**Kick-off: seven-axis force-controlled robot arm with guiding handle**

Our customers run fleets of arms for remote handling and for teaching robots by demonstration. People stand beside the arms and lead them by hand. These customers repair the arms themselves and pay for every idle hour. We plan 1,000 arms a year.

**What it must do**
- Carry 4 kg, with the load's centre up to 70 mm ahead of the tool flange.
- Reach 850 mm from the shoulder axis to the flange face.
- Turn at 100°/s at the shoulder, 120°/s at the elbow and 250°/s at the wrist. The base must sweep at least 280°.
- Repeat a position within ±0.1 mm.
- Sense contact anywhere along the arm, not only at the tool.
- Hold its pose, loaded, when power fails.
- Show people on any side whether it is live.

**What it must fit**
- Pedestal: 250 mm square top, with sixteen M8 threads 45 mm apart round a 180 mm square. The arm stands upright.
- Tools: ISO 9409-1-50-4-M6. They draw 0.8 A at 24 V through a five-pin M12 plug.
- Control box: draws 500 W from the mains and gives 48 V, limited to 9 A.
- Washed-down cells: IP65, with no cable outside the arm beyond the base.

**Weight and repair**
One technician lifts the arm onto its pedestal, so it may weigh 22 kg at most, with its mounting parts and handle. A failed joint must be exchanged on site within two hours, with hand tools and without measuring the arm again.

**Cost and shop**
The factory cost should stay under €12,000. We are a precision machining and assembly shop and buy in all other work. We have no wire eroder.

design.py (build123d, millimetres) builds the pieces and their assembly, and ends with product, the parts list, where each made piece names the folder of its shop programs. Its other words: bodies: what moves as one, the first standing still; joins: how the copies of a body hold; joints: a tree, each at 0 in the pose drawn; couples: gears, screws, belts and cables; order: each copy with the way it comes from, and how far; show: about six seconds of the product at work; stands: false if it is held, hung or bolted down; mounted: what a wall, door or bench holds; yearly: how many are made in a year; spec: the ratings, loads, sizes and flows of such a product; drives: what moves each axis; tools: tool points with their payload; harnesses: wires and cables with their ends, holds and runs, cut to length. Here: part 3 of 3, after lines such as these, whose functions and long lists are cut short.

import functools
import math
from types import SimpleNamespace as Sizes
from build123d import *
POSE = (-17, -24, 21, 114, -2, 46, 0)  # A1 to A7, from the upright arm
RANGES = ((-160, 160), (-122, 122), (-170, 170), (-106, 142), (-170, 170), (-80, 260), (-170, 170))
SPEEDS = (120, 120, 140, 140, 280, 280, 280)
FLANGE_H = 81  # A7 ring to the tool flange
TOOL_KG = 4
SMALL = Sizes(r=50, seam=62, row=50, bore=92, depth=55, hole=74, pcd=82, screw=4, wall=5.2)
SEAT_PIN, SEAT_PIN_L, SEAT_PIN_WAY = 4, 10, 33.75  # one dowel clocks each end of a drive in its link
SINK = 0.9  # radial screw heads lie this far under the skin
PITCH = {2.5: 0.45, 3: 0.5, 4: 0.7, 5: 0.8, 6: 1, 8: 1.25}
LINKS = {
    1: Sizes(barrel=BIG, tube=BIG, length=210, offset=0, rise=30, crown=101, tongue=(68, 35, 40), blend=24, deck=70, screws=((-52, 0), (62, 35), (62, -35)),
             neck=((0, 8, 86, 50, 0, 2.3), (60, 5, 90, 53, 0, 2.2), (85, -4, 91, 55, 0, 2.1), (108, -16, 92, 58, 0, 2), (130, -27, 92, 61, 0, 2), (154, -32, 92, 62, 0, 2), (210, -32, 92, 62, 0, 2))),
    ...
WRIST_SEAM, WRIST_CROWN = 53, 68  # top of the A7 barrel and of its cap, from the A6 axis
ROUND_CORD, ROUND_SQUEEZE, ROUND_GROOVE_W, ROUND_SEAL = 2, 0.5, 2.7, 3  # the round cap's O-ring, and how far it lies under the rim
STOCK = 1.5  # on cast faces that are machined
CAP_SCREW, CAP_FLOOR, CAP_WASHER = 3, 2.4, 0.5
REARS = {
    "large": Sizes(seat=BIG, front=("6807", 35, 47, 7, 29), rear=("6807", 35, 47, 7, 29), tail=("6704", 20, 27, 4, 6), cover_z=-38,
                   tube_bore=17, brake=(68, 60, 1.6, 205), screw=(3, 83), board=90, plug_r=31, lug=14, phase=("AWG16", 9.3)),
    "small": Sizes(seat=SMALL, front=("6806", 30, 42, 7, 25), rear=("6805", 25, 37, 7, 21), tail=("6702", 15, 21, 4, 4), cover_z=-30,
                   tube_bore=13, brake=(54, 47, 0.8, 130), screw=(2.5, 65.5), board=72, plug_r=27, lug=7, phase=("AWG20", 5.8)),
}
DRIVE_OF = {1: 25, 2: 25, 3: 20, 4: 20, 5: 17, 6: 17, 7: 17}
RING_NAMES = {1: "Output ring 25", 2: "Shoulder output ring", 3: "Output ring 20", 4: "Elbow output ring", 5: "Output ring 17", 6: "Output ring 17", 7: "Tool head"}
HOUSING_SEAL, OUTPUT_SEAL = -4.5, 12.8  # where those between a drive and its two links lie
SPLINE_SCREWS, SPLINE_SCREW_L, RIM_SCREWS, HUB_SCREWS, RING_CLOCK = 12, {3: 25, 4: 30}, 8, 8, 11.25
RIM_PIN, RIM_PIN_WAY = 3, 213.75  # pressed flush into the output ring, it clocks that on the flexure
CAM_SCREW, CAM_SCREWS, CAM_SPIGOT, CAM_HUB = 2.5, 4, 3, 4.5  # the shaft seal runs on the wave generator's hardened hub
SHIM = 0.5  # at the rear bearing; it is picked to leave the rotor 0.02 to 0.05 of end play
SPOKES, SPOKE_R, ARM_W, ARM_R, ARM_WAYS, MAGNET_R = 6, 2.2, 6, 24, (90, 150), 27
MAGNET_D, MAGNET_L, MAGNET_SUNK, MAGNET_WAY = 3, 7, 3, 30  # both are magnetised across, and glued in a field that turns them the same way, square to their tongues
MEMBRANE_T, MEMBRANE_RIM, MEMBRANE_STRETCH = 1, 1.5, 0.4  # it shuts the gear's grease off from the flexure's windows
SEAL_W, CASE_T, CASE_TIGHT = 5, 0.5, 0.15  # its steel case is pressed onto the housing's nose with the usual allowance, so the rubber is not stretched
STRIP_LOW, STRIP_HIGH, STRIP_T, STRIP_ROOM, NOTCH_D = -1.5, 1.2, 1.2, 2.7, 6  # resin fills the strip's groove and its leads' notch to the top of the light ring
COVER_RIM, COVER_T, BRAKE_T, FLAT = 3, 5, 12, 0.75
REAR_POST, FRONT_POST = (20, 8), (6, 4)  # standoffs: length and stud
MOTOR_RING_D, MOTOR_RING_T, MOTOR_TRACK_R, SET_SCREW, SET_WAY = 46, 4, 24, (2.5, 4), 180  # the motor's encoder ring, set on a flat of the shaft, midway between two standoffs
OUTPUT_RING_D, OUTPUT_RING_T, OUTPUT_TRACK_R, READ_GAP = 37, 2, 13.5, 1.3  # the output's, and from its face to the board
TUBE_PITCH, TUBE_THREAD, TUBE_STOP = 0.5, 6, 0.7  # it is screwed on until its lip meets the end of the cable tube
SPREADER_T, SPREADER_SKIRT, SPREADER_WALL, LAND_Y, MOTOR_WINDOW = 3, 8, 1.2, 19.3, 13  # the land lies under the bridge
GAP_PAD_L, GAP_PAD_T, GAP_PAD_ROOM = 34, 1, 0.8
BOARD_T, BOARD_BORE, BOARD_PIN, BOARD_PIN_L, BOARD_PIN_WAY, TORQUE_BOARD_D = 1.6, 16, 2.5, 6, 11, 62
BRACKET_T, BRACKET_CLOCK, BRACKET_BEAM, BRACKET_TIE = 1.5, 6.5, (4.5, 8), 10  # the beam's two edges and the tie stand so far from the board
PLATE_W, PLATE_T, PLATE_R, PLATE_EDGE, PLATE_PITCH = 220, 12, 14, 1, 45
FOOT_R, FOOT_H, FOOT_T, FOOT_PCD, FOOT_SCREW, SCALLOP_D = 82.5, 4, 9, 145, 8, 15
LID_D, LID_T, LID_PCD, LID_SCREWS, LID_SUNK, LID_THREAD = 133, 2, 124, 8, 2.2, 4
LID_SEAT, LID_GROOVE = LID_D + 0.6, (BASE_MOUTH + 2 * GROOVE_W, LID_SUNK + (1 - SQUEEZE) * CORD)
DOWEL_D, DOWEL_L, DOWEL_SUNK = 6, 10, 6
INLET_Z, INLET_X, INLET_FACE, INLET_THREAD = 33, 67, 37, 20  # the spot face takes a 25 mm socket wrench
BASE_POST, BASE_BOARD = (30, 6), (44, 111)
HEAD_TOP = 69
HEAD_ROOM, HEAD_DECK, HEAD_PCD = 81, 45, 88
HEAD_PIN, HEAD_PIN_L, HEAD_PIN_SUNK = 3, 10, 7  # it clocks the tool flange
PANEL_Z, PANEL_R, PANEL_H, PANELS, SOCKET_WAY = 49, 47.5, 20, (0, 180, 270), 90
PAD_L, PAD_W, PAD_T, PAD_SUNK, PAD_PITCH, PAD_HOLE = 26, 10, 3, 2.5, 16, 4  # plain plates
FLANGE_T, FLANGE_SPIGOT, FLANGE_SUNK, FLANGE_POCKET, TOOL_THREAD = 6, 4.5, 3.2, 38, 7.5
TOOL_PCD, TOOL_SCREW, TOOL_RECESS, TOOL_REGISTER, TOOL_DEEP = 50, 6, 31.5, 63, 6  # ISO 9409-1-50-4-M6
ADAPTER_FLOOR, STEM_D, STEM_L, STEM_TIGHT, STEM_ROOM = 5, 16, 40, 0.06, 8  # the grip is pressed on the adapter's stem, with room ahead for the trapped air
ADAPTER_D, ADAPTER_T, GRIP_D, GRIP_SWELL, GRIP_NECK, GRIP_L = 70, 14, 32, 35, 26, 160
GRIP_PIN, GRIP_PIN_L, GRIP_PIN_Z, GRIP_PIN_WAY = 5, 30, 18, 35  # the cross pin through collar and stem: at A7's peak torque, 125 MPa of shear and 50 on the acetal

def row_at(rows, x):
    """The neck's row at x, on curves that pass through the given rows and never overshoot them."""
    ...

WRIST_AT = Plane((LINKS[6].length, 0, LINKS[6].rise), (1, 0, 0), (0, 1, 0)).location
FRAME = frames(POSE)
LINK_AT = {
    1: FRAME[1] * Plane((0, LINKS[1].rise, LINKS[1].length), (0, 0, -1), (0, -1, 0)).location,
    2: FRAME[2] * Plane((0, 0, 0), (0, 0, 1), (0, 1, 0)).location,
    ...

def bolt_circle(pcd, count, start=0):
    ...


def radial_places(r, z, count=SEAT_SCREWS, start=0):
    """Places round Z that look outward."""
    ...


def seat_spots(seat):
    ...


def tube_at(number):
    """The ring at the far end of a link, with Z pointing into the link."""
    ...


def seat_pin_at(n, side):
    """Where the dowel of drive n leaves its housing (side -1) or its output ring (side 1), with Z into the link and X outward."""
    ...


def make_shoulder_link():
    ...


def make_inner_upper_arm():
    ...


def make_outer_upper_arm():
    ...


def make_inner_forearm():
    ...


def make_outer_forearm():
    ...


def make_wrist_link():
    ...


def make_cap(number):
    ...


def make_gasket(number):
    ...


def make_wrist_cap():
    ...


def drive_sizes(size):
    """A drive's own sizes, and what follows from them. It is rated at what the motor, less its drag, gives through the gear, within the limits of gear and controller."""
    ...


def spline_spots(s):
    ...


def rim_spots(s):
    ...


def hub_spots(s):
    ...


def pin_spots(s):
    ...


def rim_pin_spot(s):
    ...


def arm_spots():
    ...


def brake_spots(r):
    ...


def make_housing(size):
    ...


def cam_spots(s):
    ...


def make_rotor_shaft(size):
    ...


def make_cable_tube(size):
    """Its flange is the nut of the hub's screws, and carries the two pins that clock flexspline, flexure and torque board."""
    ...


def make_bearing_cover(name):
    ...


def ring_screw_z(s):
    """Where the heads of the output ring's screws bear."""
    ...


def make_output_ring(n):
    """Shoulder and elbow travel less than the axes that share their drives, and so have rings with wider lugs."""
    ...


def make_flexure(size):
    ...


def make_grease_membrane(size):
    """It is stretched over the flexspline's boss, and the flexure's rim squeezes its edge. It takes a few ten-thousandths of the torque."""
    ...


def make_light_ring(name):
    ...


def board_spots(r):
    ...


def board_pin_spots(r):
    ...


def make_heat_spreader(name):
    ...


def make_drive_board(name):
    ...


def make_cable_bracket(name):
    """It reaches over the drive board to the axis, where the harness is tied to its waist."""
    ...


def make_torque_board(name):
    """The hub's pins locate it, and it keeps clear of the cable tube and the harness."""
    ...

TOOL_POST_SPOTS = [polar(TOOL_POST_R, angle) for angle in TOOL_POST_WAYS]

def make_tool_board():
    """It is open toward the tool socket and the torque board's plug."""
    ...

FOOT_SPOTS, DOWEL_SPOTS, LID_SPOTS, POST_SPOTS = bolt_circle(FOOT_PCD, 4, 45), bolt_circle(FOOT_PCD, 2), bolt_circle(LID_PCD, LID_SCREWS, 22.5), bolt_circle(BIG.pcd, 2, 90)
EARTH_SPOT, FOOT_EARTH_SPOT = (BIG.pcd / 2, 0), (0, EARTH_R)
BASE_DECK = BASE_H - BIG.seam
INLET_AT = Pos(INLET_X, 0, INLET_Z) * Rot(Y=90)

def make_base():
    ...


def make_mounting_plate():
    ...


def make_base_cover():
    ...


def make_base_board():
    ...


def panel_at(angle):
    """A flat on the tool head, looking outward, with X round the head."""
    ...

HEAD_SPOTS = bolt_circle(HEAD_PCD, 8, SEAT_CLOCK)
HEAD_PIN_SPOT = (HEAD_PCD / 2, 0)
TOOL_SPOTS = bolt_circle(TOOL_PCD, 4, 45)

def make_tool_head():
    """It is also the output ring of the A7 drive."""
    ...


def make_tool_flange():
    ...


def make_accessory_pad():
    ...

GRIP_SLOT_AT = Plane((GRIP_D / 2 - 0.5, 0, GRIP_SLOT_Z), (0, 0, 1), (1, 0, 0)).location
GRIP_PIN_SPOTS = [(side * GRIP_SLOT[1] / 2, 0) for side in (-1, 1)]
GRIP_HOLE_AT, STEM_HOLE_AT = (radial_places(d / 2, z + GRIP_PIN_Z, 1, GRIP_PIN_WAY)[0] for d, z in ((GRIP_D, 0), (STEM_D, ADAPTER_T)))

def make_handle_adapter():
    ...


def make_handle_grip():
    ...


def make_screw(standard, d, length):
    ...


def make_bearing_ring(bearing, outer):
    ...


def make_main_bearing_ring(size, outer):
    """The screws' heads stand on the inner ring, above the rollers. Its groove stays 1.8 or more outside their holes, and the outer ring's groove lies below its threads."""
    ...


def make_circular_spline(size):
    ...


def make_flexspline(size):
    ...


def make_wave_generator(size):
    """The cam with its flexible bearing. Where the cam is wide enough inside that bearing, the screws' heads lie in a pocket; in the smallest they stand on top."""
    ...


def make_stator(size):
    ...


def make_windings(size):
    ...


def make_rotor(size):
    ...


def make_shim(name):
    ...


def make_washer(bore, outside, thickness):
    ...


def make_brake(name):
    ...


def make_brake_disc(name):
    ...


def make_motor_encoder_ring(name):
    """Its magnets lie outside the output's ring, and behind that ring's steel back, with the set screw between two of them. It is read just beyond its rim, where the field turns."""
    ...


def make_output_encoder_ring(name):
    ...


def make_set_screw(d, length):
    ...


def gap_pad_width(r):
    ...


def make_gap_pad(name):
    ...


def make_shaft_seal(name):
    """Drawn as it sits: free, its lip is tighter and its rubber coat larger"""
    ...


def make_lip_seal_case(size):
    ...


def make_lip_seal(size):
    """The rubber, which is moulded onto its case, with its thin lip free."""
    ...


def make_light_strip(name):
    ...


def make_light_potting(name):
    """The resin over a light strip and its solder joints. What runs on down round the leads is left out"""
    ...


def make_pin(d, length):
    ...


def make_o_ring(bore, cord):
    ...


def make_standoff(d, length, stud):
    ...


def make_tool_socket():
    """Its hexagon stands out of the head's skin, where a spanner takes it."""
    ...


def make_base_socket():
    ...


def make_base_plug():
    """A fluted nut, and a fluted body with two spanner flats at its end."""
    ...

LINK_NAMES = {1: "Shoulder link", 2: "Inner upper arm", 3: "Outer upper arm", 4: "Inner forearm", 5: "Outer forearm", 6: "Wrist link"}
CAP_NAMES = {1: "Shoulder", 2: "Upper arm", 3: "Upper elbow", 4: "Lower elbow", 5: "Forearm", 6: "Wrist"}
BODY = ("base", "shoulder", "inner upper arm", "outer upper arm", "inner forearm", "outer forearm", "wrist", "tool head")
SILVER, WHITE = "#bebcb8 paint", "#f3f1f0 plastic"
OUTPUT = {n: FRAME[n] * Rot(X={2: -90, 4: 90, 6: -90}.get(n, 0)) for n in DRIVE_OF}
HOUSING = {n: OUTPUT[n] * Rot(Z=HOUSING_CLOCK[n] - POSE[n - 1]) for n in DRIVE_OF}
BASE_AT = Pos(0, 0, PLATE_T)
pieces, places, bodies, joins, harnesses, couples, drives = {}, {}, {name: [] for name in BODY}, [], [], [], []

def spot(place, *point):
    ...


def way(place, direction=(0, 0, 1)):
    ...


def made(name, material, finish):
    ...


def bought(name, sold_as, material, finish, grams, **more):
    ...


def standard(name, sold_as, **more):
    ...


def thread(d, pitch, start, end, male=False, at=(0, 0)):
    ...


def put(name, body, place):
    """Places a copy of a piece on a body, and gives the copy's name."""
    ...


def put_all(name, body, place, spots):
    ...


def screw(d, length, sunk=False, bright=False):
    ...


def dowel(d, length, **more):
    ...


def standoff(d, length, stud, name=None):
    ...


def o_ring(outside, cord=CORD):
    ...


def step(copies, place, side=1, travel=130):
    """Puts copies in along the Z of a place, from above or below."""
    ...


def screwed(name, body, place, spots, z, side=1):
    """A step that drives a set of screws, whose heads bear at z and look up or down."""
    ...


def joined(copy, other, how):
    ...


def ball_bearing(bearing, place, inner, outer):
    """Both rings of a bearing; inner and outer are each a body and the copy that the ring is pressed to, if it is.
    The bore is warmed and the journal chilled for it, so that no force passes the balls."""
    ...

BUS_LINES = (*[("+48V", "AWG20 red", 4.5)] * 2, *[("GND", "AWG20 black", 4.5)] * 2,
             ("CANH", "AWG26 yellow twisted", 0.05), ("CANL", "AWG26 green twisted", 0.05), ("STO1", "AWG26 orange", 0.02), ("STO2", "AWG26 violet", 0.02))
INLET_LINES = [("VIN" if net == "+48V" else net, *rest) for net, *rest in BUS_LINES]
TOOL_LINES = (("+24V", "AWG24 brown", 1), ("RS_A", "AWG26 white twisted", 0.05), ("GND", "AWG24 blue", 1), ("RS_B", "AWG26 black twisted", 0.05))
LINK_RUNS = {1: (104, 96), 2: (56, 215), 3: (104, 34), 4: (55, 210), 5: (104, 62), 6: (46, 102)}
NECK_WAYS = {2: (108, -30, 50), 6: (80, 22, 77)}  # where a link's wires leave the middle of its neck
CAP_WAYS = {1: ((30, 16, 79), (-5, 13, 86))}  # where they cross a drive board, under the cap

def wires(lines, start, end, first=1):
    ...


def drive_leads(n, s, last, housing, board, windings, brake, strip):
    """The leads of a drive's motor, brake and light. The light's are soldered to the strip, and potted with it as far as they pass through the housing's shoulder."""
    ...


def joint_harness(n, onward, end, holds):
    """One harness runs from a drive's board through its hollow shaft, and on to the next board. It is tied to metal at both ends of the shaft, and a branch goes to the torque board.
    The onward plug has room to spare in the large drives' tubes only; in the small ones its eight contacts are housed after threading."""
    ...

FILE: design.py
def drive_unit(n):
    """Builds the drive of axis n aside. Gives its group of steps, and the copies that its harness needs."""
    s, fixed, out = drive_sizes(DRIVE_OF[n]), HOUSING[n], OUTPUT[n]
    still, moving, spinning, size, kind = BODY[n - 1], BODY[n], f"A{n} rotor", s.size, s.name.capitalize()
    front, back, at = (lambda copies: step(copies, fixed)), (lambda copies: step(copies, fixed, -1)), (lambda z: fixed * Pos(0, 0, z))
    gear = f"strain wave reducer, {'high-torque ' * (size > 17)}cup component set {size} with hollow wave generator and pinned boss, {s.ratio} to 1, {s.gear[1]} N m average, {s.gear[2]} N m peak"
    main = f"bolted crossed roller bearing {s.main[0]} x {s.main[2]} x {s.main[3]}, sealed"
    motor = f"frameless torque motor {s.motor[0]} x {s.motor[1]}, bore {s.motor[2]}, {s.motor[5]} N m, {s.motor[6]} rpm at 48 V"
    brake_name = f"spring-applied brake {s.brake[2]} N m, 48 V 7 W, bore {s.rear[1]}, {s.brake[0]} x {BRAKE_T}"
    cam_grams, cup_grams, spline_grams, main_grams, stator_grams, copper_grams, rotor_grams = s.grams
    small_screw, board_at, sensor_at = s.screw[0], at(s.board_z) * Rot(X=180), out * Pos(0, 0, s.flexure[0] + FRONT_POST[0])

    housing = put(made(f"Drive housing {size}", "aluminium 6061-T6", "aluminium"), still, fixed)
    shaft = put(made(f"Rotor shaft {size}", "aluminium 7075-T6", "aluminium"), spinning, fixed)
    cover = put(made(f"{kind} bearing cover", "aluminium 6061-T6", "aluminium"), still, fixed)
    tube = put(made(f"Cable tube {size}", "aluminium 7075-T6", "aluminium"), moving, out)
    flexure = put(made(f"Torque flexure {size}", "stainless steel 420", "stainless steel"), moving, out * Pos(0, 0, s.main_top))
    membrane = put(made(f"Grease membrane {size}", "rubber NBR", "black rubber"), moving, out * Pos(0, 0, s.main_top - MEMBRANE_T))
    ring = put(made(RING_NAMES[n], f"aluminium {s.alloy}", SILVER if n == 7 else "aluminium"), moving, out)
    spreader = put(made(f"{kind} heat spreader", "aluminium 6061-T6", "aluminium"), still, board_at)
    board = put(made(f"{kind} drive board", "FR4", "green"), still, board_at)
    bracket = put(made(f"{kind} cable bracket", "aluminium 5052-H32", "aluminium"), still, board_at * Pos(0, 0, BOARD_T) * Rot(Z=-BRACKET_CLOCK))
    torque_board = put(made(f"{kind} torque board", "FR4", "green"), moving, sensor_at)
    stator = joined(put(bought(f"Stator {size}", motor, "laminated silicon steel", "steel", stator_grams), still, fixed), housing, "glue")
    windings = put(bought(f"Stator windings {size}", motor, "copper, potted", "copper", copper_grams), still, fixed)
    rotor = joined(put(bought(f"Rotor {size}", motor, "steel ring with neodymium magnets", "nickel", rotor_grams), spinning, fixed), shaft, "glue")
    cam = put(bought(f"Wave generator {size}", gear, "bearing steel", "bright steel", cam_grams), spinning, fixed)
    cup = put(bought(f"Flexspline {size}", gear, "alloy steel", "bright steel", cup_grams), moving, out)
    spline = put(bought(f"Circular spline {size}", gear, "cast iron", "grey steel", spline_grams), still, fixed)
    rim_threads = [thread(s.main[5], PITCH[s.main[5]], s.main_top, s.main_top - 6, at=p) for p in rim_spots(s)]
    main_rings = [put(bought(f"Main bearing {size} inner ring", main, "bearing steel", "bright steel", 0.38 * main_grams), still, fixed),
                  put(bought(f"Main bearing {size} outer ring", main, "bearing steel", "bright steel", 0.62 * main_grams, threads=rim_threads), moving, out)]
    brake = put(bought(f"{kind} brake", brake_name, "mild steel S235", "zinc steel", 0.94 * s.brake[3]), still, fixed)
    disc = put(bought(f"{kind} brake disc", brake_name, "steel disc with linings", "black linings", 0.06 * s.brake[3]), spinning, fixed)
    strip = joined(put(bought(f"{kind} light strip", f"blue LED flex strip {STRIP_HIGH - STRIP_LOW:g} wide, 12 V 1.2 W, {round(math.pi * s.strip_d)} long", "polyimide", "#8fdcff plastic", 2, flexible=True), still, fixed), housing, "glue")
    light = joined(put(made(f"{kind} light ring", "PC", "#4cc4ff plastic"), still, fixed), housing, "glue")
    potting = joined(put(bought(f"{kind} light potting", "clear two-part polyurethane potting resin", "polyurethane", "clear", 0.009 * s.strip_d), still, fixed), housing, "glue")
    shaft_seal = joined(put(bought(f"{kind} shaft seal", f"rotary shaft seal {s.front[1]} x {s.front[1] + 10} x 4", "rubber NBR", "black rubber", 3), still, at(s.face - 5)), housing, "press")
    seal = f"low-friction rotary seal with outer lip and steel case {s.nose} x {s.main[2]} x {SEAL_W}"
    lip_seal = [joined(put(bought(f"Lip seal {size} case", seal, "steel", "steel", 0.065 * s.nose), still, fixed), housing, "press"),
                put(bought(f"Lip seal {size}", seal, "rubber NBR", "black rubber", 0.04 * s.nose), still, fixed)]
    ring_stock, head = "steel with bonded ferrite", s.rear[1] / 2 - FLAT + SET_SCREW[1]
    set_at = radial_places(head, s.set_screw_z, 1, SET_WAY)[0]
    side_thread = {**thread(SET_SCREW[0], PITCH[SET_SCREW[0]], 0, 0), "from": spot(set_at, 0, 0, MOTOR_RING_D / 2 - head), "to": spot(set_at, 0, 0, (s.rear[1] - 1) / 2 - head)}
    motor_ring = put(bought(f"{kind} motor encoder ring", f"magnetic encoder ring {MOTOR_RING_D}, 10 poles of N42SH, 4 wide and 2 thick, bore {s.rear[1] - 1}, for a set screw",
                            "steel with neodymium magnets", "blackened steel",
                            0.022 * (MOTOR_RING_D ** 2 - (s.rear[1] - 1) ** 2), threads=[side_thread]), spinning, fixed)
    set_screw = put(standard("Set screw", "ISO4026 M{}x{}".format(*SET_SCREW)), spinning, fixed * set_at)
    output_ring = put(bought(f"{kind} output encoder ring", f"absolute magnetic encoder disc {OUTPUT_RING_D}, 32 pole pairs and nonius, hub M{s.tail[1]} x {TUBE_PITCH}", ring_stock, "blackened steel",
                             14, threads=[thread(s.tail[1], TUBE_PITCH, s.tube_end + TUBE_THREAD - 0.5, s.tube_end)]), moving, out)
    pad = put(bought(f"{kind} gap pad", f"thermal gap pad {GAP_PAD_L} x {gap_pad_width(s):g} x {GAP_PAD_T}, 3 W/mK, adhesive on one side", "silicone", "blue rubber", 0.1 * gap_pad_width(s)),
              still, board_at * Pos(0, -LAND_Y - 0.2, -GAP_PAD_ROOM))
    pickup = bought("Pickup magnet", f"rod magnet {MAGNET_D} x {MAGNET_L}, N42SH, magnetised across its diameter", "neodymium magnet", "nickel", 0.006 * MAGNET_D ** 2 * MAGNET_L)
    magnets = put_all(pickup, moving, out * Pos(0, 0, s.flexure[0] - MAGNET_SUNK), bolt_circle(2 * MAGNET_R, 2, MAGNET_WAY))
    hub_pins = put_all(bought(f"Hub pin {s.pin[0]}x{s.pin[1]}", f"hardened dowel pin {s.pin[0]} m6 x {s.pin[1]}, steel, ISO 8734", "hardened steel", "bright steel", 0.006 * s.pin[0] ** 2 * s.pin[1]),
                       moving, out * Pos(0, 0, s.pin_z), pin_spots(s))
    deck, pin_length = (HEAD_DECK, HEAD_PIN_L) if n == 7 else (s.seat.depth, s.rim_pin)
    rim_pin = joined(put(dowel(RIM_PIN, pin_length), moving, out * Pos(*rim_pin_spot(s), deck - pin_length)), ring, "press")
    board_pins = put_all(dowel(BOARD_PIN, BOARD_PIN_L), still, board_at * Pos(0, 0, -SPREADER_T), board_pin_spots(s))
    ends = [(side, body, seat) for side, body, seat in ((-1, still, housing), (1, moving, ring)) if body != BODY[7]]
    seat_pins = [step(joined(put(dowel(SEAT_PIN, SEAT_PIN_L), body, seat_pin_at(n, side) * Pos(0, 0, -SEAT_PIN_L / 2)), seat, "press"), fixed, side) for side, body, seat in ends]
    seals = [step(put(o_ring(s.seat.bore), body, at(OUTPUT_SEAL if side > 0 else HOUSING_SEAL)), fixed, side) for side, body, _ in ends]
    shim = put(bought(f"{kind} shim", f"precision shim ring {s.rear[1]} x {s.rear[1] + 3} x {SHIM}", "steel", "steel", 0.02 * s.rear[1]), spinning, at(s.rear_z + s.rear[3]))
    board_screws = [screwed(screw(small_screw, 10), still, board_at, spots, z) for spots, z in ((board_spots(s)[1:], BOARD_T), (board_spots(s)[:1], BOARD_T + BRACKET_T))]

    steps = [
        {"put": [housing]},
        back(ball_bearing(s.front, at(s.bearing_z), (spinning, shaft), (still, housing))),
        back([stator, windings]),
        {"group": f"A{n} rotor", "steps": [{"put": [shaft]}, back(rotor), back(ball_bearing(s.tail, at(s.ring_z), (moving, None), (spinning, shaft)))]},
        back(f"@A{n} rotor"), back(shim),
        back(ball_bearing(s.rear, at(s.rear_z), (spinning, shaft), (still, cover))),
        back(cover),
        screwed(screw(small_screw, 8), still, fixed, bolt_circle(s.screw[1], 3, 60), s.cover_z - COVER_RIM, -1),
        screwed(standoff(small_screw, *REAR_POST), still, fixed, board_spots(s), s.cover_z - COVER_RIM, -1),
        front(shaft_seal),
        front(cam),
        screwed(screw(CAM_SCREW, s.cam[3]), spinning, fixed, cam_spots(s), s.face + s.cam[2]),
        {"put": [strip], "in_place": "wound"},  # a self-adhesive band, stuck round its groove
        front(light), {"put": [potting], "in_place": "poured"}, front(lip_seal),
        # The two splines are meshed in the open while the flexspline is round, and go over the wave generator together as the rotor is slowly turned.
        {"group": f"A{n} gear", "steps": [{"put": [tube]}, front([joined(pin, tube, "press") for pin in hub_pins]), front(cup), back(spline)]},
        front(f"@A{n} gear"), front(main_rings),
        screwed(screw(s.spline[3], SPLINE_SCREW_L[s.spline[3]]), still, fixed, spline_spots(s), s.inner_top),
        front(membrane), front(flexure),
        screwed(screw(s.hub[2], 6 * s.hub[2] - 10), moving, out, hub_spots(s), s.flexure[0]),
        screwed(standoff(2.5, *FRONT_POST), moving, out, arm_spots(), s.flexure[0]),
        front([joined(magnet, flexure, "glue") for magnet in magnets]),
        {"group": f"A{n} output ring", "steps": [{"put": [ring]}, front(rim_pin)]},
        front(f"@A{n} output ring"),
        screwed(screw(s.main[5], 4 * s.main[5] + 4), moving, out, rim_spots(s), ring_screw_z(s)),
        front(torque_board),
        screwed(screw(2.5, 5), moving, sensor_at, arm_spots(), BOARD_T),
        back([brake, disc]),
        screwed(screw(small_screw, 12), still, fixed, brake_spots(s), s.cover_back - 7.2, -1),
        back(motor_ring), step(set_screw, fixed * set_at, travel=50), back(output_ring),
        {"group": f"A{n} heat spreader", "steps": [{"put": [spreader]}, back([joined(pin, spreader, "press") for pin in board_pins]), back(joined(pad, spreader, "glue"))]},
        back(f"@A{n} heat spreader"), back(board), board_screws[0], back(bracket), board_screws[1], *seat_pins, *seals,
    ]
    last = board_screws[1]["put"][0]
    drive_leads(n, s, last, housing, board, windings, brake, strip)
    couples.append({"follows": spinning, "drive": f"A{n}", "ratio": -s.ratio, "between": [cam, cup], "unit": True})
    drives.append({"joint": f"A{n}", "by": [stator, rotor], "rated": s.rated, "peak": s.peak, "speed": SPEEDS[n - 1], "brake": True})
    return Sizes(group={"group": f"A{n} drive", "steps": steps}, last=last, board=board, torque_board=torque_board, bracket=bracket, tube=tube, ring=ring)


UNIT = {n: drive_unit(n) for n in DRIVE_OF}


def axial_screws(n, side):
    """The screws through a deck into the housing (side -1) or the output ring (side 1) of a drive."""
    seat = drive_sizes(DRIVE_OF[n]).seat
    return [screwed(screw(seat.screw, 2 * seat.screw + 6), BODY[n - (side < 0)], (OUTPUT if side > 0 else HOUSING)[n], seat_spots(seat), side * seat.seam, side)]


def radial_screws(number):
    """The row of sunk screws round the tube of a link."""
    tube = LINKS[number].tube
    rows = [LINK_AT[number] * tube_at(number) * place for place in radial_places(tube.r - SINK, tube.row)]
    return [step(put(screw(tube.screw, 2 * tube.screw + 2, sunk=True), BODY[number], place), place, travel=20) for place in rows]

def base_steps():
    base, body = put(made("Base", "aluminium A356", SILVER), "base", BASE_AT), "base"
    inlet, board_at = BASE_AT * INLET_AT, BASE_AT * Pos(0, 0, BASE_DECK - BASE_POST[0]) * Rot(X=180)
    socket = put(bought("Base socket", "M23 panel socket, 9 pins, 20 A, M20 x 1.5 thread, sealed under its flange, IP67", "brass", "nickel", 45,
                        threads=[thread(INLET_THREAD, 1.5, 0, -10, True), thread(23, 1, 13, 22, True)]), body, inlet)
    board = put(made("Base board", "FR4", "green"), body, board_at)
    earth = screwed(screw(4, 8), body, BASE_AT, [EARTH_SPOT], BASE_DECK - 0.8, -1)
    board_screws = screwed(screw(3, 6), body, board_at, POST_SPOTS, BOARD_T)
    harnesses.append({
        "name": "Inlet", "after": board_screws["put"][-1],
        "ends": {"socket": {"on": socket, "by": "lead", "at": spot(inlet, 0, 0, -10), "out": [-1, 0, 0], "row": [0, 1, 0], "pitch": 1.5}, "board": {"board": board, "ref": "J1", "keyed": "a red label, and its length"},
                 "earth": {"on": earth["put"][0], "by": "ring M4", "at": spot(BASE_AT, *EARTH_SPOT, BASE_DECK), "out": [-0.26, -0.966, 0], "row": [0, 0, -1]}},
        "holds": {"fork": {"at": spot(inlet, 0, 0, -28), "along": [-1, 0, 0]}},
        "runs": [["socket", 19, "fork", 62, spot(BASE_AT, 15, -16, 22), "board"], ["fork", 90, spot(BASE_AT, 28, -28, 50), "earth"]],
        "wires": wires(INLET_LINES, "socket", "board") + [["PE", "socket.9", "earth.1", "AWG18 green-yellow PTFE"]]})
    harnesses.append({"name": "Base", "after": board_screws["put"][-1], "ends": {"board": {"board": board, "ref": "J2"}, "drive": {"board": UNIT[1].board, "ref": "J1"}},
                      "runs": [["board", 80, spot(BASE_AT, 21, 20, 24), spot(BASE_AT, 31, 14, 42), "drive"]], "wires": wires(BUS_LINES, "board", "drive")})
    return [{"put": [base]}, UNIT[1].group, step("@A1 drive", BASE_AT), *axial_screws(1, -1), earth, step(socket, inlet, travel=30),
            screwed(standoff(3, *BASE_POST, "Board post"), body, BASE_AT, POST_SPOTS, BASE_DECK, -1), step(board, board_at), board_screws,
            step(put(o_ring(LID_GROOVE[0]), body, BASE_AT * Pos(0, 0, (LID_SUNK + LID_GROOVE[1]) / 2)), BASE_AT, -1),
            step(put(made("Base cover", "aluminium 5052-H32", "aluminium"), body, BASE_AT * Pos(0, 0, LID_SUNK) * Rot(X=180)), BASE_AT, -1),
            screwed(screw(3, 6, sunk=True), body, BASE_AT, LID_SPOTS, LID_SUNK - LID_T, -1)]


def link_steps(n):
    """Puts link n on the output of its drive, and the next drive into its other end."""
    link, place = LINKS[n], LINK_AT[n]
    casting = put(made(LINK_NAMES[n], "aluminium A356", SILVER), BODY[n], place)  # the foundry's T6 treatment and impregnation are no steps here
    steps = [step(casting, OUTPUT[n], travel=90), *(radial_screws(n) if n % 2 else axial_screws(n, 1)),
             UNIT[n + 1].group, step(f"@A{n + 1} drive", HOUSING[n + 1], travel=100), *(radial_screws(n) if n in (2, 4) else axial_screws(n + 1, -1))]
    under_cap = {} if n in (2, 4) else {"after": steps[-1]["put"][-1]}
    middle, seam, (first, second) = row_at(link.neck, link.deck)[4], link.barrel.seam, LINK_RUNS[n]
    bridge = spot(place, link.barrel.hole / 2 + 5, 0.6 * middle, seam + 2.5 + STOCK * (n == 6))
    neck = spot(place, *NECK_WAYS.get(n, (link.deck + 12, middle, seam - 10)))
    across = [spot(place, *point) for point in CAP_WAYS.get(n, ())]
    via = ["front", first, neck, "deck", second, *across, "next"] if n % 2 else ["front", first, "deck", second, neck, "next"]
    joint_harness(n, {"via": via, "cover": "braid"}, {"board": UNIT[n + 1].board, "ref": "J1", **under_cap},
                  {"deck": {"by": "tape", "on": casting, "at": bridge, "along": way(place, (1, 0, 0)), "after": casting}})
    return steps


def cap_steps(n):
    link, place, floor = LINKS[n], LINK_AT[n], LINKS[n].barrel.seam + CAP_FLOOR
    washer = bought("Cap washer", f"nylon washer 3.2 x 5.6 x {CAP_WASHER}", "PA6", "white plastic", 0.01)  # it seals the screw's well
    return [step(put(made(f"{CAP_NAMES[n]} gasket", "foam", "white foam"), BODY[n], place), place, travel=40),
            step(put(made(f"{CAP_NAMES[n]} cap", "PC-ABS", WHITE), BODY[n], place), place, travel=40),
            step(put_all(washer, BODY[n], place * Pos(0, 0, floor), link.screws), place, travel=35),
            {**screwed(screw(CAP_SCREW, 8, bright=True), BODY[n], place, link.screws, floor + CAP_WASHER), "travel": 35}]


def tool_steps():
    body, head, top = BODY[7], FRAME[7], LINK_AT[6] * WRIST_AT
    port, face = head * panel_at(SOCKET_WAY), head * Pos(0, 0, FLANGE_H)
    socket = put(bought("Tool socket", "M12 panel socket, A-coded, 5 pins, M12 x 1 thread, sealed under its flange, IP67", "brass", "nickel", 14, threads=[thread(12, 1, 0, -8, True)]), body, port)
    board_at = head * Pos(0, 0, HEAD_DECK + FRONT_POST[0])
    board, board_screws = put(made("Tool board", "FR4", "green"), body, board_at), screwed(screw(2.5, 5), body, board_at, TOOL_POST_SPOTS, BOARD_T)
    joint_harness(7, ["front", 48, spot(head, 8, 8, HEAD_TOP - 1), spot(head, 22, 17, HEAD_TOP - 9), "next"], {"board": board, "ref": "J1", "after": board_screws["put"][-1]}, {})
    harnesses.append({"name": "Tool socket", "after": socket,
                      "ends": {"socket": {"on": socket, "by": "lead", "at": spot(port, 0, 0, -8), "out": way(port, (0, 0, -1)), "row": way(port, (1, 0, 0)), "pitch": 1.5},
                               "board": {"board": board, "ref": "J2"}},
                      "runs": [["socket", 47, spot(head, -14, 27, 58), "board"]], "wires": wires(TOOL_LINES, "socket", "board")})
    cap = joined(put(made("Round cap", "PC-ABS", WHITE), BODY[6], top), f"{LINK_NAMES[6]}-1", "snap")  # its barbs have a back ramp, so it can be prised off
    cap_seal = put(o_ring(SMALL.bore, ROUND_CORD), BODY[6], top * Pos(0, 0, WRIST_SEAM - ROUND_SEAL))
    steps = [{"group": "round cap", "steps": [{"put": [cap]}, step(cap_seal, top, -1, 30)]}, step("@round cap", top, travel=30),
             screwed(standoff(2.5, *FRONT_POST), body, head, TOOL_POST_SPOTS, HEAD_DECK), step(board, head, travel=30), board_screws, step(socket, port, travel=25),
             step(joined(put(dowel(HEAD_PIN, HEAD_PIN_L), body, head * Pos(*HEAD_PIN_SPOT, HEAD_TOP - HEAD_PIN_SUNK)), UNIT[7].ring, "press"), head, travel=15)]
    for angle in PANELS:
        pad = head * panel_at(angle) * Pos(0, 0, -PAD_SUNK)
        steps += [step(put(made("Accessory pad", "stainless steel 304", "stainless steel"), body, pad), pad, travel=15),
                  step(put(screw(3, 6, sunk=True), body, pad * Pos(0, 0, PAD_T)), pad, travel=15)]
    flange = put(made("Tool flange", "aluminium 7075-T6", "aluminium"), body, head)
    seal = put(o_ring(HEAD_ROOM), body, head * Pos(0, 0, HEAD_TOP - FLANGE_SPIGOT + 2))
    adapter = put(made("Handle adapter", "aluminium 6061-T6", "black paint"), body, face)
    grip = put(made("Handle grip", "acetal (POM)", "black plastic"), body, face * Pos(0, 0, ADAPTER_T))
    slot = face * Pos(0, 0, ADAPTER_T) * GRIP_SLOT_AT
    grip_pins = [joined(pin, grip, "press") for pin in put_all(dowel(BOARD_PIN, BOARD_PIN_L), body, slot * Pos(0, 0, -BOARD_PIN_L - 0.3), GRIP_PIN_SPOTS)]
    cross_at = face * Pos(0, 0, ADAPTER_T) * GRIP_HOLE_AT
    cross_pin = joined(put(dowel(GRIP_PIN, GRIP_PIN_L, finish="blackened steel"), body, cross_at * Pos(0, 0, -(GRIP_D + GRIP_PIN_L) / 2)), adapter, "press")
    return [*steps, {"group": "flange", "steps": [{"put": [flange]}, step(seal, head, -1, 20)]}, step("@flange", head, travel=30),
            screwed(screw(3, 8), body, head, HEAD_SPOTS, HEAD_TOP + FLANGE_T - FLANGE_SUNK),
            {"group": "handle", "steps": [{"put": [adapter]}, step(joined(grip, adapter, "press"), head, travel=50), step(cross_pin, cross_at, travel=40), step(grip_pins, slot, travel=10)]},
            step("@handle", head, travel=20), screwed(screw(TOOL_SCREW, 12), body, face, TOOL_SPOTS, ADAPTER_FLOOR)]


plate = put(made("Mounting plate", "aluminium 6061-T6", "aluminium"), "base", Location())
dowels = put_all(standard("Dowel", f"ISO2338 {DOWEL_D}x{DOWEL_L}"), "base", Pos(0, 0, PLATE_T - DOWEL_SUNK), DOWEL_SPOTS)
plug = put(bought("Base plug", "M23 cable plug, 9 pins, 20 A, IP67", "brass", "nickel", 110, threads=[thread(23, 1, 14, 22)]), "base", BASE_AT * INLET_AT)
harnesses.append({"name": "Arm cable", "after": plug,  # its first stretch; it goes on to the control box
                  "ends": {"plug": {"on": "Base socket-1", "drawn": plug, "by": "M23 9", "at": spot(BASE_AT * INLET_AT, 0, 0, 80), "out": [1, 0, 0]},
                           "box": {"by": "open", "at": [290, -70, 5], "out": [-0.6, 0.8, 0]}},
                  "runs": [["plug", 180, "box"]],
                  "cables": [{"kind": "7x0.75 screened grey cable with a screened twisted pair", "d": 9, "from": "plug", "to": "box", "amps": 4.5}]})
order = [{"put": [plate]}, step([joined(pin, plate, "press") for pin in dowels], BASE_AT), {"group": "base", "steps": base_steps()}, step("@base", BASE_AT),
         screwed(screw(FOOT_SCREW, 20, bright=True), "base", BASE_AT, FOOT_SPOTS, FOOT_T), *[one for n in LINKS for one in link_steps(n)],
         *[one for n in LINKS for one in cap_steps(n)], *tool_steps(), step(plug, BASE_AT * INLET_AT, travel=30)]


def copies(name, piece):
    return [place * piece for place in places[name]]


def move(*pose, seconds=1.5):
    return {"move": {f"A{n}": angle - POSE[n - 1] for n, angle in enumerate(pose, 1)}, "seconds": seconds}


if __name__ == "__main__":
    assembly = Compound(children=[
        *copies("Mounting plate", make_mounting_plate()),  # Mounting plate
        *copies("Base", make_base()),  # Base
        *copies("Drive housing 25", make_housing(25)),  # Drive housing 25
        *copies("Rotor shaft 25", make_rotor_shaft(25)),  # Rotor shaft 25
        *copies("Large bearing cover", make_bearing_cover("large")),  # Large bearing cover
        *copies("Cable tube 25", make_cable_tube(25)),  # Cable tube 25
        *copies("Torque flexure 25", make_flexure(25)),  # Torque flexure 25
        *copies("Output ring 25", make_output_ring(1)),  # Output ring 25
        *copies("Shoulder output ring", make_output_ring(2)),  # Shoulder output ring
        *copies("Large drive board", make_drive_board("large")),  # Large drive board
        *copies("Large torque board", make_torque_board("large")),  # Large torque board
        *copies("Large light ring", make_light_ring("large")),  # Large light ring
        *copies("Drive housing 20", make_housing(20)),  # Drive housing 20
        *copies("Rotor shaft 20", make_rotor_shaft(20)),  # Rotor shaft 20
        *copies("Small bearing cover", make_bearing_cover("small")),  # Small bearing cover
        *copies("Cable tube 20", make_cable_tube(20)),  # Cable tube 20
        *copies("Torque flexure 20", make_flexure(20)),  # Torque flexure 20
        *copies("Output ring 20", make_output_ring(3)),  # Output ring 20
        *copies("Elbow output ring", make_output_ring(4)),  # Elbow output ring
        *copies("Small drive board", make_drive_board("small")),  # Small drive board
        *copies("Small torque board", make_torque_board("small")),  # Small torque board
        *copies("Small light ring", make_light_ring("small")),  # Small light ring
        *copies("Drive housing 17", make_housing(17)),  # Drive housing 17
        *copies("Rotor shaft 17", make_rotor_shaft(17)),  # Rotor shaft 17
        *copies("Cable tube 17", make_cable_tube(17)),  # Cable tube 17
        *copies("Torque flexure 17", make_flexure(17)),  # Torque flexure 17
        *copies("Output ring 17", make_output_ring(5)),  # Output ring 17
        *copies("Large heat spreader", make_heat_spreader("large")),  # Large heat spreader
        *copies("Small heat spreader", make_heat_spreader("small")),  # Small heat spreader
        *copies("Large cable bracket", make_cable_bracket("large")),  # Large cable bracket
        *copies("Small cable bracket", make_cable_bracket("small")),  # Small cable bracket
        *copies("Grease membrane 25", make_grease_membrane(25)),  # Grease membrane 25
        *copies("Grease membrane 20", make_grease_membrane(20)),  # Grease membrane 20
        *copies("Grease membrane 17", make_grease_membrane(17)),  # Grease membrane 17
        *copies("Tool head", make_tool_head()),  # Tool head
        *copies("Tool board", make_tool_board()),  # Tool board
        *copies("Base board", make_base_board()),  # Base board
        *copies("Base cover", make_base_cover()),  # Base cover
        *copies("Shoulder link", make_shoulder_link()),  # Shoulder link
        *copies("Inner upper arm", make_inner_upper_arm()),  # Inner upper arm
        *copies("Outer upper arm", make_outer_upper_arm()),  # Outer upper arm
        *copies("Inner forearm", make_inner_forearm()),  # Inner forearm
        *copies("Outer forearm", make_outer_forearm()),  # Outer forearm
        *copies("Wrist link", make_wrist_link()),  # Wrist link
        *copies("Shoulder gasket", make_gasket(1)),  # Shoulder gasket
        *copies("Shoulder cap", make_cap(1)),  # Shoulder cap
        *copies("Upper arm gasket", make_gasket(2)),  # Upper arm gasket
        *copies("Upper arm cap", make_cap(2)),  # Upper arm cap
        *copies("Upper elbow gasket", make_gasket(3)),  # Upper elbow gasket
        *copies("Upper elbow cap", make_cap(3)),  # Upper elbow cap
        *copies("Lower elbow gasket", make_gasket(4)),  # Lower elbow gasket
        *copies("Lower elbow cap", make_cap(4)),  # Lower elbow cap
        *copies("Forearm gasket", make_gasket(5)),  # Forearm gasket
        *copies("Forearm cap", make_cap(5)),  # Forearm cap
        *copies("Wrist gasket", make_gasket(6)),  # Wrist gasket
        *copies("Wrist cap", make_cap(6)),  # Wrist cap
        *copies("Round cap", make_wrist_cap()),  # Round cap
        *copies("Accessory pad", make_accessory_pad()),  # Accessory pad
        *copies("Tool flange", make_tool_flange()),  # Tool flange
        *copies("Handle adapter", make_handle_adapter()),  # Handle adapter
        *copies("Handle grip", make_handle_grip()),  # Handle grip
        *copies("Stator 25", make_stator(25)),  # Stator 25
        *copies("Stator windings 25", make_windings(25)),  # Stator windings 25
        *copies("Rotor 25", make_rotor(25)),  # Rotor 25
        *copies("Wave generator 25", make_wave_generator(25)),  # Wave generator 25
        *copies("Flexspline 25", make_flexspline(25)),  # Flexspline 25
        *copies("Circular spline 25", make_circular_spline(25)),  # Circular spline 25
        *copies("Main bearing 25 inner ring", make_main_bearing_ring(25, outer=False)),  # Main bearing 25 inner ring
        *copies("Main bearing 25 outer ring", make_main_bearing_ring(25, outer=True)),  # Main bearing 25 outer ring
        *copies("Large brake", make_brake("large")),  # Large brake
        *copies("Large brake disc", make_brake_disc("large")),  # Large brake disc
        *copies("Large light strip", make_light_strip("large")),  # Large light strip
        *copies("Large light potting", make_light_potting("large")),  # Large light potting
        *copies("Large shaft seal", make_shaft_seal("large")),  # Large shaft seal
        *copies("Lip seal 25 case", make_lip_seal_case(25)),  # Lip seal 25 case
        *copies("Lip seal 25", make_lip_seal(25)),  # Lip seal 25
        *copies("Large motor encoder ring", make_motor_encoder_ring("large")),  # Large motor encoder ring
        *copies("Large output encoder ring", make_output_encoder_ring("large")),  # Large output encoder ring
        *copies("Pickup magnet", make_pin(MAGNET_D, MAGNET_L)),  # Pickup magnet
        *copies("Hub pin 4x24", make_pin(4, 24)),  # Hub pin 4x24
        *copies("Large shim", make_shim("large")),  # Large shim
        *copies("O ring 111x1.5", make_o_ring(111, 1.5)),  # O ring 111x1.5
        *copies("Bearing 6807 inner ring", make_bearing_ring(REARS["large"].front, outer=False)),  # Bearing 6807 inner ring
        *copies("Bearing 6807 outer ring", make_bearing_ring(REARS["large"].front, outer=True)),  # Bearing 6807 outer ring
        *copies("Bearing 6704 inner ring", make_bearing_ring(REARS["large"].tail, outer=False)),  # Bearing 6704 inner ring
        *copies("Bearing 6704 outer ring", make_bearing_ring(REARS["large"].tail, outer=True)),  # Bearing 6704 outer ring
        *copies("Stator 20", make_stator(20)),  # Stator 20
        *copies("Stator windings 20", make_windings(20)),  # Stator windings 20
        *copies("Rotor 20", make_rotor(20)),  # Rotor 20
        *copies("Wave generator 20", make_wave_generator(20)),  # Wave generator 20
        *copies("Flexspline 20", make_flexspline(20)),  # Flexspline 20
        *copies("Circular spline 20", make_circular_spline(20)),  # Circular spline 20
        *copies("Main bearing 20 inner ring", make_main_bearing_ring(20, outer=False)),  # Main bearing 20 inner ring
        *copies("Main bearing 20 outer ring", make_main_bearing_ring(20, outer=True)),  # Main bearing 20 outer ring
        *copies("Small brake", make_brake("small")),  # Small brake
        *copies("Small brake disc", make_brake_disc("small")),  # Small brake disc
        *copies("Small light strip", make_light_strip("small")),  # Small light strip
        *copies("Small light potting", make_light_potting("small")),  # Small light potting
        *copies("Small shaft seal", make_shaft_seal("small")),  # Small shaft seal
        *copies("Lip seal 20 case", make_lip_seal_case(20)),  # Lip seal 20 case
        *copies("Lip seal 20", make_lip_seal(20)),  # Lip seal 20
        *copies("Small motor encoder ring", make_motor_encoder_ring("small")),  # Small motor encoder ring
        *copies("Small output encoder ring", make_output_encoder_ring("small")),  # Small output encoder ring
        *copies("Hub pin 3x20", make_pin(3, 20)),  # Hub pin 3x20
        *copies("Small shim", make_shim("small")),  # Small shim
        *copies("O ring 89x1.5", make_o_ring(89, 1.5)),  # O ring 89x1.5
        *copies("Bearing 6806 inner ring", make_bearing_ring(REARS["small"].front, outer=False)),  # Bearing 6806 inner ring
        *copies("Bearing 6806 outer ring", make_bearing_ring(REARS["small"].front, outer=True)),  # Bearing 6806 outer ring
        *copies("Bearing 6805 inner ring", make_bearing_ring(REARS["small"].rear, outer=False)),  # Bearing 6805 inner ring
        *copies("Bearing 6805 outer ring", make_bearing_ring(REARS["small"].rear, outer=True)),  # Bearing 6805 outer ring
        *copies("Bearing 6702 inner ring", make_bearing_ring(REARS["small"].tail, outer=False)),  # Bearing 6702 inner ring
        *copies("Bearing 6702 outer ring", make_bearing_ring(REARS["small"].tail, outer=True)),  # Bearing 6702 outer ring
        *copies("Stator 17", make_stator(17)),  # Stator 17
        *copies("Stator windings 17", make_windings(17)),  # Stator windings 17
        *copies("Rotor 17", make_rotor(17)),  # Rotor 17
        *copies("Wave generator 17", make_wave_generator(17)),  # Wave generator 17
        *copies("Flexspline 17", make_flexspline(17)),  # Flexspline 17
        *copies("Circular spline 17", make_circular_spline(17)),  # Circular spline 17
        *copies("Main bearing 17 inner ring", make_main_bearing_ring(17, outer=False)),  # Main bearing 17 inner ring
        *copies("Main bearing 17 outer ring", make_main_bearing_ring(17, outer=True)),  # Main bearing 17 outer ring
        *copies("Lip seal 17 case", make_lip_seal_case(17)),  # Lip seal 17 case
        *copies("Lip seal 17", make_lip_seal(17)),  # Lip seal 17
        *copies("Dowel", make_pin(DOWEL_D, DOWEL_L)),  # Dowel
        *copies("Base plug", make_base_plug()),  # Base plug
        *copies("Board post", make_standoff(3, *BASE_POST)),  # Board post
        *copies("Base socket", make_base_socket()),  # Base socket
        *copies("O ring 115x1.5", make_o_ring(115, 1.5)),  # O ring 115x1.5
        *copies("Cap washer", make_washer(3.2, 5.6, CAP_WASHER)),  # Cap washer
        *copies("Tool socket", make_tool_socket()),  # Tool socket
        *copies("O ring 88x2", make_o_ring(88, 2)),  # O ring 88x2
        *copies("O ring 78x1.5", make_o_ring(78, 1.5)),  # O ring 78x1.5
        *copies("Large gap pad", make_gap_pad("large")),  # Large gap pad
        *copies("Small gap pad", make_gap_pad("small")),  # Small gap pad
        *copies("Standoff M3x20", make_standoff(3, *REAR_POST)),  # Standoff M3x20
        *copies("Standoff M2.5x20", make_standoff(2.5, *REAR_POST)),  # Standoff M2.5x20
        *copies("Standoff M2.5x6", make_standoff(2.5, *FRONT_POST)),  # Standoff M2.5x6
        *copies("Pin 5x30", make_pin(5, 30)),  # Pin 5x30
        *copies("Pin 4x10", make_pin(4, 10)),  # Pin 4x10
        *copies("Pin 3x20", make_pin(3, 20)),  # Pin 3x20
        *copies("Pin 3x14", make_pin(3, 14)),  # Pin 3x14
        *copies("Pin 3x10", make_pin(3, 10)),  # Pin 3x10
        *copies("Pin 2.5x6", make_pin(2.5, 6)),  # Pin 2.5x6
        *copies("Set screw", make_set_screw(*SET_SCREW)),  # Set screw
        *copies("Cap screw M2.5x5", make_screw("ISO4762", 2.5, 5)),  # Cap screw M2.5x5
        *copies("Cap screw M2.5x10", make_screw("ISO4762", 2.5, 10)),  # Cap screw M2.5x10
        *copies("Cap screw M3x10", make_screw("ISO4762", 3, 10)),  # Cap screw M3x10
        *copies("Cap screw M5x20", make_screw("ISO4762", 5, 20)),  # Cap screw M5x20
        *copies("Cap screw M3x8", make_screw("ISO4762", 3, 8)),  # Cap screw M3x8
        *copies("Cap screw M2.5x12", make_screw("ISO4762", 2.5, 12)),  # Cap screw M2.5x12
        *copies("Cap screw M2.5x16", make_screw("ISO4762", 2.5, 16)),  # Cap screw M2.5x16
        *copies("Cap screw M4x30", make_screw("ISO4762", 4, 30)),  # Cap screw M4x30
        *copies("Cap screw M5x16", make_screw("ISO4762", 5, 16)),  # Cap screw M5x16
        *copies("Cap screw M4x20", make_screw("ISO4762", 4, 20)),  # Cap screw M4x20
        *copies("Cap screw M3x12", make_screw("ISO4762", 3, 12)),  # Cap screw M3x12
        *copies("Cap screw M2.5x8", make_screw("ISO4762", 2.5, 8)),  # Cap screw M2.5x8
        *copies("Cap screw M3x25", make_screw("ISO4762", 3, 25)),  # Cap screw M3x25
        *copies("Cap screw M3x16", make_screw("ISO4762", 3, 16)),  # Cap screw M3x16
        *copies("Cap screw M4x8", make_screw("ISO4762", 4, 8)),  # Cap screw M4x8
        *copies("Cap screw M3x6", make_screw("ISO4762", 3, 6)),  # Cap screw M3x6
        *copies("Countersunk screw M3x6", make_screw("ISO10642", 3, 6)),  # Countersunk screw M3x6
        *copies("Cap screw M8x20", make_screw("ISO4762", 8, 20)),  # Cap screw M8x20
        *copies("Countersunk screw M5x12", make_screw("ISO10642", 5, 12)),  # Countersunk screw M5x12
        *copies("Countersunk screw M4x10", make_screw("ISO10642", 4, 10)),  # Countersunk screw M4x10
        *copies("Cap screw M4x14", make_screw("ISO4762", 4, 14)),  # Cap screw M4x14
        *copies("Cap screw M6x12", make_screw("ISO4762", 6, 12)),  # Cap screw M6x12
    ])

product = {
    "name": "Seven-axis collaborative robot arm",
    "yearly": 1000,
    "pieces": pieces,
    "bodies": bodies,
    "joins": joins,
    "joints": [*({"name": f"A{n}", "type": "hinge", "on": BODY[n - 1], "moves": BODY[n], "at": spot(OUTPUT[n], 0, 0, 0), "axis": way(OUTPUT[n]),
                  "range": [end - POSE[n - 1] for end in RANGES[n - 1]]} for n in DRIVE_OF),
               *({"name": f"A{n} rotor", "type": "hinge", "on": BODY[n - 1], "moves": f"A{n} rotor", "at": spot(OUTPUT[n], 0, 0, 0), "axis": way(OUTPUT[n])} for n in DRIVE_OF)],
    "couples": couples,
    "drives": drives,
    "tools": [{"on": "Tool flange-1", "at": spot(FRAME[7], 0, 0, FLANGE_H), "payload_kg": TOOL_KG}],
    "harnesses": harnesses,
    "order": order,
    "show": [move(-70, -55, 0, 80, 0, 45, -60), move(-70, -20, 0, 90, 0, 20, -60, seconds=0.8), move(95, -45, -35, 75, 45, 90, 110, seconds=2),
             move(20, -10, 40, 20, -60, 130, 0), move(*POSE)],
    "stands": False,
    "mounted": [plate],
    "spec": {"grams": 21900, "volts": 48, "watts": 500, "ip": 65, "mates": [["Tool flange-1", f"PCD {TOOL_PCD}"]]},
}
